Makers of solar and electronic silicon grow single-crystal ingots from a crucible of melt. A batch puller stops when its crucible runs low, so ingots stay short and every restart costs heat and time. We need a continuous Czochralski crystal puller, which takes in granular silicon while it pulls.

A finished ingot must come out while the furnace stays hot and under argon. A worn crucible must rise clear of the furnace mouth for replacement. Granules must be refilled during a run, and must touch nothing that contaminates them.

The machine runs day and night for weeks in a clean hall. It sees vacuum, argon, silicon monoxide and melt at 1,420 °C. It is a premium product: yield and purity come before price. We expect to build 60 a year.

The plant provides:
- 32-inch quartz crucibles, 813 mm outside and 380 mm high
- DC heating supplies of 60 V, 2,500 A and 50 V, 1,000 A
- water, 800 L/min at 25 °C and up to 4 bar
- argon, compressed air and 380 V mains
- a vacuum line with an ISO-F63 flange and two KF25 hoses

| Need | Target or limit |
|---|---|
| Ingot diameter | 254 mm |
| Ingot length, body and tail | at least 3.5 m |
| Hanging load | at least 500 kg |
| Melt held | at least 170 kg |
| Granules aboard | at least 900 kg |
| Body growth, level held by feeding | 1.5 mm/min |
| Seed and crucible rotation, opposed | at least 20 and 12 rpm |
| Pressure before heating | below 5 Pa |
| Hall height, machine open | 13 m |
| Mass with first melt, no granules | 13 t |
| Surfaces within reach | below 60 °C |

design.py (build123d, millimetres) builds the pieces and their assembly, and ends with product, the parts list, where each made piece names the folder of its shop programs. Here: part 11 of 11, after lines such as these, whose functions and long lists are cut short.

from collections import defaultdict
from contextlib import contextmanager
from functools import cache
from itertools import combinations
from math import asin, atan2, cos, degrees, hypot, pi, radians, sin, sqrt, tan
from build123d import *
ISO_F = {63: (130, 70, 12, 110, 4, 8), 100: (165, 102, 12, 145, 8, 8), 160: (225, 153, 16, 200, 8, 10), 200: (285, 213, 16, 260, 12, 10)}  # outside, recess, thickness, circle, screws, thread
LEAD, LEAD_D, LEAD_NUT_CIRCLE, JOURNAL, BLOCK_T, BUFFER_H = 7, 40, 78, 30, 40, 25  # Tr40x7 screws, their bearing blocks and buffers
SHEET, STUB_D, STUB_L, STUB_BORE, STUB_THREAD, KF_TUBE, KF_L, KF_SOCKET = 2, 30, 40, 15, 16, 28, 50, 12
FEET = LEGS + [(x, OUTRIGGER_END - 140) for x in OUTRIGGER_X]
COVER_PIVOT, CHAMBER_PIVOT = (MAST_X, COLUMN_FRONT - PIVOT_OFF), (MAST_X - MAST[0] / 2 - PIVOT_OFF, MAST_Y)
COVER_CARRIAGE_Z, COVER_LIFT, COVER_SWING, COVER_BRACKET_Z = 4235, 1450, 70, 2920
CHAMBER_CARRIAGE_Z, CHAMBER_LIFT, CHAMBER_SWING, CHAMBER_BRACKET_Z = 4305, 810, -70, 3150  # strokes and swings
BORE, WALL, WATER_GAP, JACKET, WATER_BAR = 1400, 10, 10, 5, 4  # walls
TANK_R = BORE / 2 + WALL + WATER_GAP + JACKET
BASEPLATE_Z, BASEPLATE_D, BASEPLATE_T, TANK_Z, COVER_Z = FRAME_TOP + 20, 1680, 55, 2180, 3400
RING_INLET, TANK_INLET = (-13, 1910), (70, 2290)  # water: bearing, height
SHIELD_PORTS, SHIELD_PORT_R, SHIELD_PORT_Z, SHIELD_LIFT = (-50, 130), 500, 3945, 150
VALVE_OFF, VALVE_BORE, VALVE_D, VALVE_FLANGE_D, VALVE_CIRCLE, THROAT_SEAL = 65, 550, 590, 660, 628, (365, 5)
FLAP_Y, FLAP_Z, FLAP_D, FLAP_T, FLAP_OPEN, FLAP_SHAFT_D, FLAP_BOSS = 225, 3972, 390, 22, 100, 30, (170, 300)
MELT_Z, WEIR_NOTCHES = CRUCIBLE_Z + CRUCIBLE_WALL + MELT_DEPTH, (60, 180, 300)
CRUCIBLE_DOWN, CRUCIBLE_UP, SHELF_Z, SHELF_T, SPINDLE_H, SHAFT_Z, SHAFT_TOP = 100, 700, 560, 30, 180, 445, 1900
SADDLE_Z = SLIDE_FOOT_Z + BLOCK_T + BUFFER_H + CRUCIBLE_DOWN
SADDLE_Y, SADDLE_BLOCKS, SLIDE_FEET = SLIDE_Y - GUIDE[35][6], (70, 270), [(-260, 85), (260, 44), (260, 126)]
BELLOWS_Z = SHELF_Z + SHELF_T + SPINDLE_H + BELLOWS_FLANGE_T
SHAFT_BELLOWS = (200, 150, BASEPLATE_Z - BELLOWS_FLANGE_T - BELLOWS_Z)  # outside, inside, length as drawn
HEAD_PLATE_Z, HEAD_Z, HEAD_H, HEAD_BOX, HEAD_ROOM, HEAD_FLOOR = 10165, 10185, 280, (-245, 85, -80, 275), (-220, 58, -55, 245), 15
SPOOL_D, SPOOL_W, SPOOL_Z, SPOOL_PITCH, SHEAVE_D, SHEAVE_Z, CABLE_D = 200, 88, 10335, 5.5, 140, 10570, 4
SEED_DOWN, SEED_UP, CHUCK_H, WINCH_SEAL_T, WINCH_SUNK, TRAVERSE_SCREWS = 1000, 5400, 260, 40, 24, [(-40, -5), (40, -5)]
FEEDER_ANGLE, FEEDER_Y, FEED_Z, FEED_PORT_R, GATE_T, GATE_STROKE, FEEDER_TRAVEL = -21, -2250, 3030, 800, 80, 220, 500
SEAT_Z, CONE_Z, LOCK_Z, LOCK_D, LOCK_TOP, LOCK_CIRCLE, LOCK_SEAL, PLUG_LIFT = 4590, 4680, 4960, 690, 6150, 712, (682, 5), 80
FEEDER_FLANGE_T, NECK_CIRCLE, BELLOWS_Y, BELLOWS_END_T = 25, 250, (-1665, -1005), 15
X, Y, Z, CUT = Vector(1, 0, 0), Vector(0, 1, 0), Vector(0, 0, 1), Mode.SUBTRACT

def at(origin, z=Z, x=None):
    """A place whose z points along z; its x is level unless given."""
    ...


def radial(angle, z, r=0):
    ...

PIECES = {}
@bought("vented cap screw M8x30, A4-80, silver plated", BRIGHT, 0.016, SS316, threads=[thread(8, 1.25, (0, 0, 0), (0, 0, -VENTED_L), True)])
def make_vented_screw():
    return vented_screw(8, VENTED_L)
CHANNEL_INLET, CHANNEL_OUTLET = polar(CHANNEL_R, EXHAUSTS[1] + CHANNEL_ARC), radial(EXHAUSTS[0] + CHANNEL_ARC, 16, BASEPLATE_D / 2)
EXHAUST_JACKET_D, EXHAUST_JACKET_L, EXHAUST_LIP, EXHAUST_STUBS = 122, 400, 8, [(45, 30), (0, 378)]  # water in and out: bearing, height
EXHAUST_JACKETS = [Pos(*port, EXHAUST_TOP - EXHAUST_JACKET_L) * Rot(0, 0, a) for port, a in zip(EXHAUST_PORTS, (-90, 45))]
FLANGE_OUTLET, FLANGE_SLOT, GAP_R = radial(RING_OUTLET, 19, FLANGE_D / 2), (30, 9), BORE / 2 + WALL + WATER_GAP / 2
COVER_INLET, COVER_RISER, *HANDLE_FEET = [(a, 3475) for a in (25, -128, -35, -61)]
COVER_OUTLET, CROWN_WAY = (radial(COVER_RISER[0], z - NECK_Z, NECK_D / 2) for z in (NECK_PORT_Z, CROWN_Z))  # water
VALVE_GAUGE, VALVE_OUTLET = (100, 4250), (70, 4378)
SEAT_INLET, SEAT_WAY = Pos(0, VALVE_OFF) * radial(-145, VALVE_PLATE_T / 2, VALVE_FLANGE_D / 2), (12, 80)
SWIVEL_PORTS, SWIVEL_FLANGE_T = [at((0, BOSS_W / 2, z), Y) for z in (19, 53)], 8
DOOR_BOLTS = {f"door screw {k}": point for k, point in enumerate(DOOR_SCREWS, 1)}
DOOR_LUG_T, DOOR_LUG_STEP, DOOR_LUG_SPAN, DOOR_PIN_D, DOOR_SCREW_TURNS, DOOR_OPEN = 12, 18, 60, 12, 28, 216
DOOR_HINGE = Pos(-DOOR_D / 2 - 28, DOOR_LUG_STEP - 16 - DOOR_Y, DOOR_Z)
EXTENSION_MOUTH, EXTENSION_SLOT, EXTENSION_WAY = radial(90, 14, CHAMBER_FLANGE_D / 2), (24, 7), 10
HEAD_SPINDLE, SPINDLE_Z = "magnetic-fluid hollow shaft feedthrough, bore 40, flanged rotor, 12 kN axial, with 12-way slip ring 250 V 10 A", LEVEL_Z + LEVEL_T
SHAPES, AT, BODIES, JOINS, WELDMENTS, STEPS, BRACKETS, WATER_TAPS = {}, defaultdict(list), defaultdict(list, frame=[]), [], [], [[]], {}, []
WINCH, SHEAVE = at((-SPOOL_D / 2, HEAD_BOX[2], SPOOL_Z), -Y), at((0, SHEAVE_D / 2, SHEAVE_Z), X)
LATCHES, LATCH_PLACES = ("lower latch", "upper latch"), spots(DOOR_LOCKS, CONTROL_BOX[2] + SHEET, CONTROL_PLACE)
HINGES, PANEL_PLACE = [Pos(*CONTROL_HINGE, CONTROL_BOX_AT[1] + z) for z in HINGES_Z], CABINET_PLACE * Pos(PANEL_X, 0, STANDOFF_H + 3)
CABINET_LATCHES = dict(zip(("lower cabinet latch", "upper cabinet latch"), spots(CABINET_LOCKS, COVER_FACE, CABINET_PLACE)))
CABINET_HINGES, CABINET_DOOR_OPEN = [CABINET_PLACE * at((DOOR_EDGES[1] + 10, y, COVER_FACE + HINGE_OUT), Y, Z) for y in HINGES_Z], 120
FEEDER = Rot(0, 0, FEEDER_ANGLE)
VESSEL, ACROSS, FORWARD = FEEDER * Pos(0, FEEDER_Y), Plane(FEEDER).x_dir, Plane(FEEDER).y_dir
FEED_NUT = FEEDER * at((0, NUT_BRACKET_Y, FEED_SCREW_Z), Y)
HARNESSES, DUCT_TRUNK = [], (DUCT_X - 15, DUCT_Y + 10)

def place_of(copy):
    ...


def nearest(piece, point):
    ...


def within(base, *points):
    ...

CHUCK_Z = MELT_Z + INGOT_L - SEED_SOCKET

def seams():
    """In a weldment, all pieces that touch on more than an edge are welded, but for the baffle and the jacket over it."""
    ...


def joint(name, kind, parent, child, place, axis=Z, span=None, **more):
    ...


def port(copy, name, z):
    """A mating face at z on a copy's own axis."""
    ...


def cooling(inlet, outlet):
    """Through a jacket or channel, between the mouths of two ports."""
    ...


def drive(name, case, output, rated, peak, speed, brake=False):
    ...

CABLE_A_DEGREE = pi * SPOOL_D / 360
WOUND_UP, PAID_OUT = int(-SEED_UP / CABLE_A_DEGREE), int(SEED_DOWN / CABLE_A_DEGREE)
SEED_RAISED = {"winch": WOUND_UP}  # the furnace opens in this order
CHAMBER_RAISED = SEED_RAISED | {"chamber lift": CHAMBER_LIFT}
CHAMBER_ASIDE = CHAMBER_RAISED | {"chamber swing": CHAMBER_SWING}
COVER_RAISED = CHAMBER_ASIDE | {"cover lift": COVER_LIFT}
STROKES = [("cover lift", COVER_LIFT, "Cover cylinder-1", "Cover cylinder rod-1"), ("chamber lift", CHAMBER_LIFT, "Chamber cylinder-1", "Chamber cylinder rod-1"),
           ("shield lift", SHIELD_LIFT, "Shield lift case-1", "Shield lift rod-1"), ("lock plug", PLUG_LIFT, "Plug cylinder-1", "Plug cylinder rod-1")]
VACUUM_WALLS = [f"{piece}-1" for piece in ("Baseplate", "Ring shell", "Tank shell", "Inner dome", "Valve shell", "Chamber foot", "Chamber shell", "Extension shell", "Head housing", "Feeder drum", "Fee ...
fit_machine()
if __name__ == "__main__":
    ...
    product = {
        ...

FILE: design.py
        "pieces": PIECES,
        "bodies": BODIES,
        "joins": [*JOINS, *seams()],
        "joints": [
            # Under the shut cover the crucible follows the whole melt, up to the middle limit sensor; the rest of the stroke lifts it out for charging.
            joint("crucible lift", "slide", "frame", "saddle", Pos(0, SADDLE_Y, SADDLE_Z), Z, [-CRUCIBLE_DOWN, CRUCIBLE_UP]),
            joint("lift screw", "hinge", "frame", "lift screw", place_of("Lift screw-1")),
            joint("crucible turn", "hinge", "saddle", "crucible", place_of("Crucible seal case-1")),
            joint("crucible motor", "hinge", "saddle", "crucible motor", place_of("Crucible motor case-1")),
            joint("chamber lift", "slide", "frame", "chamber carriage", Pos(*CHAMBER_PIVOT, CHAMBER_CARRIAGE_Z), Z, [0, CHAMBER_LIFT], after=SEED_RAISED),
            joint("chamber swing", "hinge", "chamber carriage", "chamber", place_of("Arm hub-2"), Z, [CHAMBER_SWING, 0], after=CHAMBER_RAISED),
            joint("cover lift", "slide", "frame", "cover carriage", Pos(*COVER_PIVOT, COVER_CARRIAGE_Z), Z, [0, COVER_LIFT], after=CHAMBER_ASIDE),
            joint("cover swing", "hinge", "cover carriage", "cover", place_of("Arm hub-1"), Z, [0, COVER_SWING], after=COVER_RAISED),
            joint("shield lift", "slide", "cover", "shield", Pos(0, 0, SHIELD_PORT_Z), Z, [0, SHIELD_LIFT]),
            joint("flap", "hinge", "cover", "flap", Pos(0, FLAP_Y, FLAP_Z), X, [0, FLAP_OPEN], after=SEED_RAISED),
            joint("seed turn", "hinge", "chamber", "head", Pos(0, 0, SPINDLE_Z)),
            joint("head motor", "hinge", "chamber", "head motor", place_of("Head motor case-1")),
            joint("winch", "hinge", "head", "winch", WINCH, -Y, [WOUND_UP, PAID_OUT]),
            joint("spool traverse", "slide", "winch", "spool", place_of("Spool-1"), -Y, [WOUND_UP * SPOOL_PITCH / 360, PAID_OUT * SPOOL_PITCH / 360]),
            joint("sheave", "hinge", "head", "sheave", SHEAVE, X),
            joint("seed lift", "cord", "head", "seed", Pos(0, 0, HEAD_Z), -Z, [-SEED_UP, SEED_DOWN]),
            joint("feed gate", "slide", "frame", "feed gate", place_of("Feed gate-1"), Z, [0, GATE_STROKE]),
            joint("feeder travel", "slide", "frame", "feeder", FEED_NUT, FORWARD, [0, FEEDER_TRAVEL], after={"feed gate": GATE_STROKE}),
            joint("feed screw", "hinge", "frame", "feed screw", FEED_NUT, FORWARD),
            joint("lock plug", "slide", "feeder", "lock plug", place_of("Plug cylinder-1"), Z, [0, PLUG_LIFT]),
            joint("control door", "hinge", "frame", "control door", HINGES[0], Z, [0, 180], after=dict.fromkeys(LATCHES, 90), holds_by="hand", lifts_off=True),
            *[joint(name, "hinge", "control door", name, place, X, [0, 90], holds_by=[nearest("Door latch", place.position), *BODIES[name]]) for name, place in zip(LATCHES, LATCH_PLACES)],
            joint("cabinet door", "hinge", "frame", "cabinet door", CABINET_HINGES[0], Z, [0, CABINET_DOOR_OPEN], after=dict.fromkeys(CABINET_LATCHES, 90), holds_by="hand", lifts_off=True),
            *[joint(name, "hinge", "cabinet door", name, place, -Y, [0, 90], holds_by=[nearest("Door latch", place.position), *BODIES[name]]) for name, place in CABINET_LATCHES.items()],
            joint("cleaning door", "hinge", "chamber", "cleaning door", DOOR_HINGE, -Z, [0, DOOR_OPEN], after=dict.fromkeys(DOOR_BOLTS, 360 * DOOR_SCREW_TURNS), holds_by="hand"),
            *[joint(name, "screw", "chamber", name, place_of(*BODIES[name]), -Y, [0, 360 * DOOR_SCREW_TURNS], pitch=1.5, comes_out=True) for name in DOOR_BOLTS],
        ],
        "stops": [
            {"joint": "crucible lift", "at": -CRUCIBLE_DOWN, "between": ["Saddle plate-1", "Buffer-1"]},
            {"joint": "crucible lift", "at": CRUCIBLE_UP, "between": ["Saddle plate-1", "Buffer-2"]},
            {"joint": "feeder travel", "at": FEEDER_TRAVEL, "between": ["Nut bracket-1", "Buffer-3"]},
            {"joint": "feeder travel", "at": 0, "between": ["Nut bracket-1", "Buffer-4"]},
            {"joint": "feed gate", "at": 0, "between": ["Feed gate-1", "Feed gate body-1"]},
            {"joint": "feed gate", "at": GATE_STROKE, "between": ["Feed gate-1", "Feed gate actuator-1"]},
            {"joint": "flap", "at": 0, "between": ["Flap lever-1", "Valve seat plate-1"]},
            {"joint": "flap", "at": FLAP_OPEN, "between": ["Flap-1", "Valve seat plate-1"]},
            *[{"joint": name, "at": stop, "between": [piston, case]} for name, stroke, case, piston in STROKES for stop in (0, stroke)],
        ],
        "couples": [
            {"follows": "lift screw", "drive": "crucible lift", "ratio": -360 / LEAD, "between": ["Lift screw-1", "Lead nut-1"], "unit": True},
            {"follows": "feed screw", "drive": "feeder travel", "ratio": -360 / LEAD, "between": ["Feed screw-1", "Lead nut-2"], "unit": True},
            {"follows": "crucible motor", "drive": "crucible turn", "between": ["Crucible motor pulley-1", "Crucible pulley-1"], "belt": "Crucible belt-1"},
            {"follows": "head motor", "drive": "seed turn", "between": ["Head motor pulley-1", "Head pulley-1"], "belt": "Head belt-1"},
            {"follows": "spool traverse", "drive": "winch", "ratio": SPOOL_PITCH / 360, "between": ["Spool-1", "Traverse nut-1"]},
            {"follows": "seed lift", "drive": "winch", "ratio": CABLE_A_DEGREE, "drum": "Spool-1"},
        ],
        "springs": [
            {"copy": "Shaft bellows-1", "from": ["saddle", [0, 0, BELLOWS_Z]], "to": ["frame", [0, 0, BELLOWS_Z + SHAFT_BELLOWS[2]]]},
            {"copy": "Feed bellows-1", "from": ["feeder", *within(FEEDER, (0, BELLOWS_Y[0], FEED_Z))], "to": ["frame", *within(FEEDER, (0, BELLOWS_Y[1], FEED_Z))]},
        ],
        "drives": [
            drive("crucible lift", "Screw drive case-1", "Screw drive output-1", 20000, 40000, 3.5),
            drive("crucible turn", "Crucible motor case-1", "Crucible motor shaft-1", 380, 800, 90, True),
            drive("chamber lift", "Chamber cylinder-1", "Chamber cylinder rod-1", 30000, 35000, 15, True),  # pilot checks hold both lifts
            drive("chamber swing", "Swing drive case-2", "Swing drive output-2", 900, 1500, 4),
            drive("cover lift", "Cover cylinder-1", "Cover cylinder rod-1", 57000, 66000, 15, True),
            drive("cover swing", "Swing drive case-1", "Swing drive output-1", 900, 1500, 4),
            drive("shield lift", "Shield lift case-1", "Shield lift rod-1", 3000, 4000, 2, True),  # both feedthroughs together
            drive("flap", "Flap actuator case-1", "Flap actuator rotor-1", 100, 115, 30),
            drive("seed turn", "Head motor case-1", "Head motor shaft-1", 130, 300, 150),
            drive("winch", "Winch drive case-1", "Winch drive output-1", 900, 1500, 7.5, True),
            drive("feed gate", "Feed gate actuator-1", "Feed gate-1", 1500, 1750, 100),
            drive("feeder travel", "Screw drive case-2", "Screw drive output-2", 20000, 40000, 3.5),
            drive("lock plug", "Plug cylinder-1", "Plug cylinder rod-1", 4700, 5500, 80),
        ],
        "tools": [{"on": "Crucible-1", "at": [0, 0, MELT_Z], "payload_kg": 800}, {"on": "Seed chuck-1", "at": [0, 0, CHUCK_Z], "payload_kg": 600}],
        # Supplies
        #   Plant mains 3 x 380 V, 10 A: cable 5 x 4 to terminals X1, isolator Q0, breaker F1 and contactors K1 and K2 in series; each drive takes 230 V of one phase.
        #   24 V 10 A: supply G1 behind breaker F2, to terminals X2 with a fuse for each thin cable, and by the link cable to the controller and its four CANopen buses.
        #   Heaters, 150 kW at 60 V 2500 A and 50 kW at 50 V 1000 A DC: a rectifier that stands apart; six water-cooled cables, each screwed into an electrode, whose water it shares, then post, foot and heater.
        #   The vessel is bonded to the rectifier's earth by 95 mm2.
        # Motors, each by one servo cable 4 x 1 with brake and encoder pairs, 4.5 A
        #   A1 feeder travel, A2 crucible turn, A3 crucible lift, A4 cover swing, A5 chamber swing, A6 seed turn, A7 winch (through the slip ring).
        # On the buses, by cables 4 x 0.75 with 24 V
        #   Cabinet: throttle with furnace gauge; bed box (gate, doser, feeder limits); sled box (vibrator, hopper cells, gauge, pump valves, lock plug, lock vent valve).
        #   Cover box: shield lifts, flap valve, camera, chamber gauge. Pull chamber: pump valve. Head box: crystal load cell. Gas box: argon flow controllers.
        # On the controller's terminals: the four oil solenoids (5 x 0.75), lift and crucible limits and pyrometer (3 x 0.34), beacon (2 x 0.5).
        # Either stop button drops K1 and K2. A flow switch in each of the eight water circuits and the run signal hold the interlock board's relays, which release the rectifier.
        "cables": [{"d": CABLE_D, "finish": "steel", "through": [  # the tungsten seed cable: from the spool over the sheave, and through its guide to the chuck
            ["head", [0, SHEAVE_D, SPOOL_Z], Z], ["head", [0, SHEAVE_D, SHEAVE_Z], Z], ["head", [0, SHEAVE_D / 2, SHEAVE_Z + SHEAVE_D / 2], -Y], ["head", [0, 0, SHEAVE_Z], -Z],
            ["head", [0, 0, HEAD_Z], -Z], ["seed", [0, 0, CHUCK_Z + CHUCK_H], -Z]]}],
        "harnesses": HARNESSES,
        "order": STEPS[0],
        "stands": False,  # anchored to the floor
        "mounted": [f"Levelling wedge-{k + 1}" for k in range(len(FEET))] + ["Stand skid-1", "Stand skid-2"],
        "show": [
            {"move": {"feed gate": GATE_STROKE, "lock plug": PLUG_LIFT}, "seconds": 0.4},
            {"move": {"feeder travel": FEEDER_TRAVEL, "lock plug": 0}, "seconds": 0.7},
            {"move": {"winch": -720, "seed turn": 720, "crucible turn": -360, "crucible lift": 15}, "seconds": 1.8, "steady": True},
            {"move": {**SEED_RAISED, "feeder travel": 0, "crucible lift": -CRUCIBLE_DOWN}, "seconds": 0.7},
            {"move": {"flap": FLAP_OPEN, "feed gate": 0, "shield lift": SHIELD_LIFT}, "seconds": 0.4},
            {"move": {"chamber lift": CHAMBER_LIFT}, "seconds": 0.6},
            {"move": {"chamber swing": CHAMBER_SWING}, "seconds": 0.8},
            {"move": {"winch": PAID_OUT, "cover lift": COVER_LIFT}, "seconds": 1},
            {"move": {"cover swing": COVER_SWING, "crucible lift": CRUCIBLE_UP}, "seconds": 1},
        ],
        "spec": {
            "size": [None, None, 10800],
            "grams": 11_500_000,  # an estimate: dry, with the charge in the crucible and the feeder empty
            "volts": 380, "watts": 206_000, "rpm": 25, "mbar": 0.03, "bar": WATER_BAR, "range_c": [20, 1420],
            "meets": ["argon", "silicon monoxide"],
            "vacuum": VACUUM_WALLS,
            "wetted": [*VACUUM_WALLS, "Flap-1", "Crucible shaft-1", "Crucible-1", "Weir-1", "Hopper cone-1", "Hopper liner-1", "Lock liner-1", "Feed pan-1", "Chute floor-1"],
            "hot": {"Side heater-1": 1600, "Bottom heater-1": 1550},
            "loads": [*[{"in": f"{part} jacket-1", "bar": WATER_BAR} for part in ("Ring", "Tank", "Valve", "Chamber", "Extension")], {"on": "Sheave-1", "newtons": 12000, "way": [0, 0, -1], "at": SHEAVE.position}],
            "flows": [
                *[cooling(radial(*inlet, TANK_R + STUB_L / 2), place_of(copy) * outlet) for inlet, copy, outlet in
                  ((RING_INLET, "Grooved tank flange-1", FLANGE_OUTLET), (TANK_INLET, "Grooved tank flange-2", FLANGE_OUTLET), (COVER_INLET, "Cover neck-1", COVER_OUTLET))],
                cooling(place_of("Valve seat plate-1") * SEAT_INLET, Pos(0, VALVE_OFF) * radial(*VALVE_OUTLET, (VALVE_D + STUB_L) / 2)),
                cooling(*[place_of("Flap swivel-1") * mouth for mouth in SWIVEL_PORTS]),
                cooling(*[flange * EXTENSION_MOUTH for flange in AT["Grooved chamber flange"]]),
                cooling(at((*CHANNEL_INLET, BASEPLATE_Z - STUB_L / 2), -Z), place_of("Baseplate-1") * CHANNEL_OUTLET),
                *[cooling(*[jacket * radial(*stub, (EXHAUST_JACKET_D + STUB_L) / 2) for stub in EXHAUST_STUBS]) for jacket in EXHAUST_JACKETS],
            ],
            "mates": [
                *[port(copy, "ISO-F200 flange", ISO_F[200][2]) for copy in ("Flange 200-1", "Flange 200-2", "Sight flange-1")],
                *[port(f"Flange 100-{k}", "ISO-F100 flange", ISO_F[100][2]) for k in (1, 2)],
                *[port(copy, "ISO-F63 flange", ISO_F[63][2]) for copy in ("Flange 63-1", "Flange 63-3", "Flange 63-4", "Flange 63-6")],
                *[port(f"Kf25 port-{k}", "KF25 flange", KF_L) for k in range(1, 6)],
            ],
        },
    }
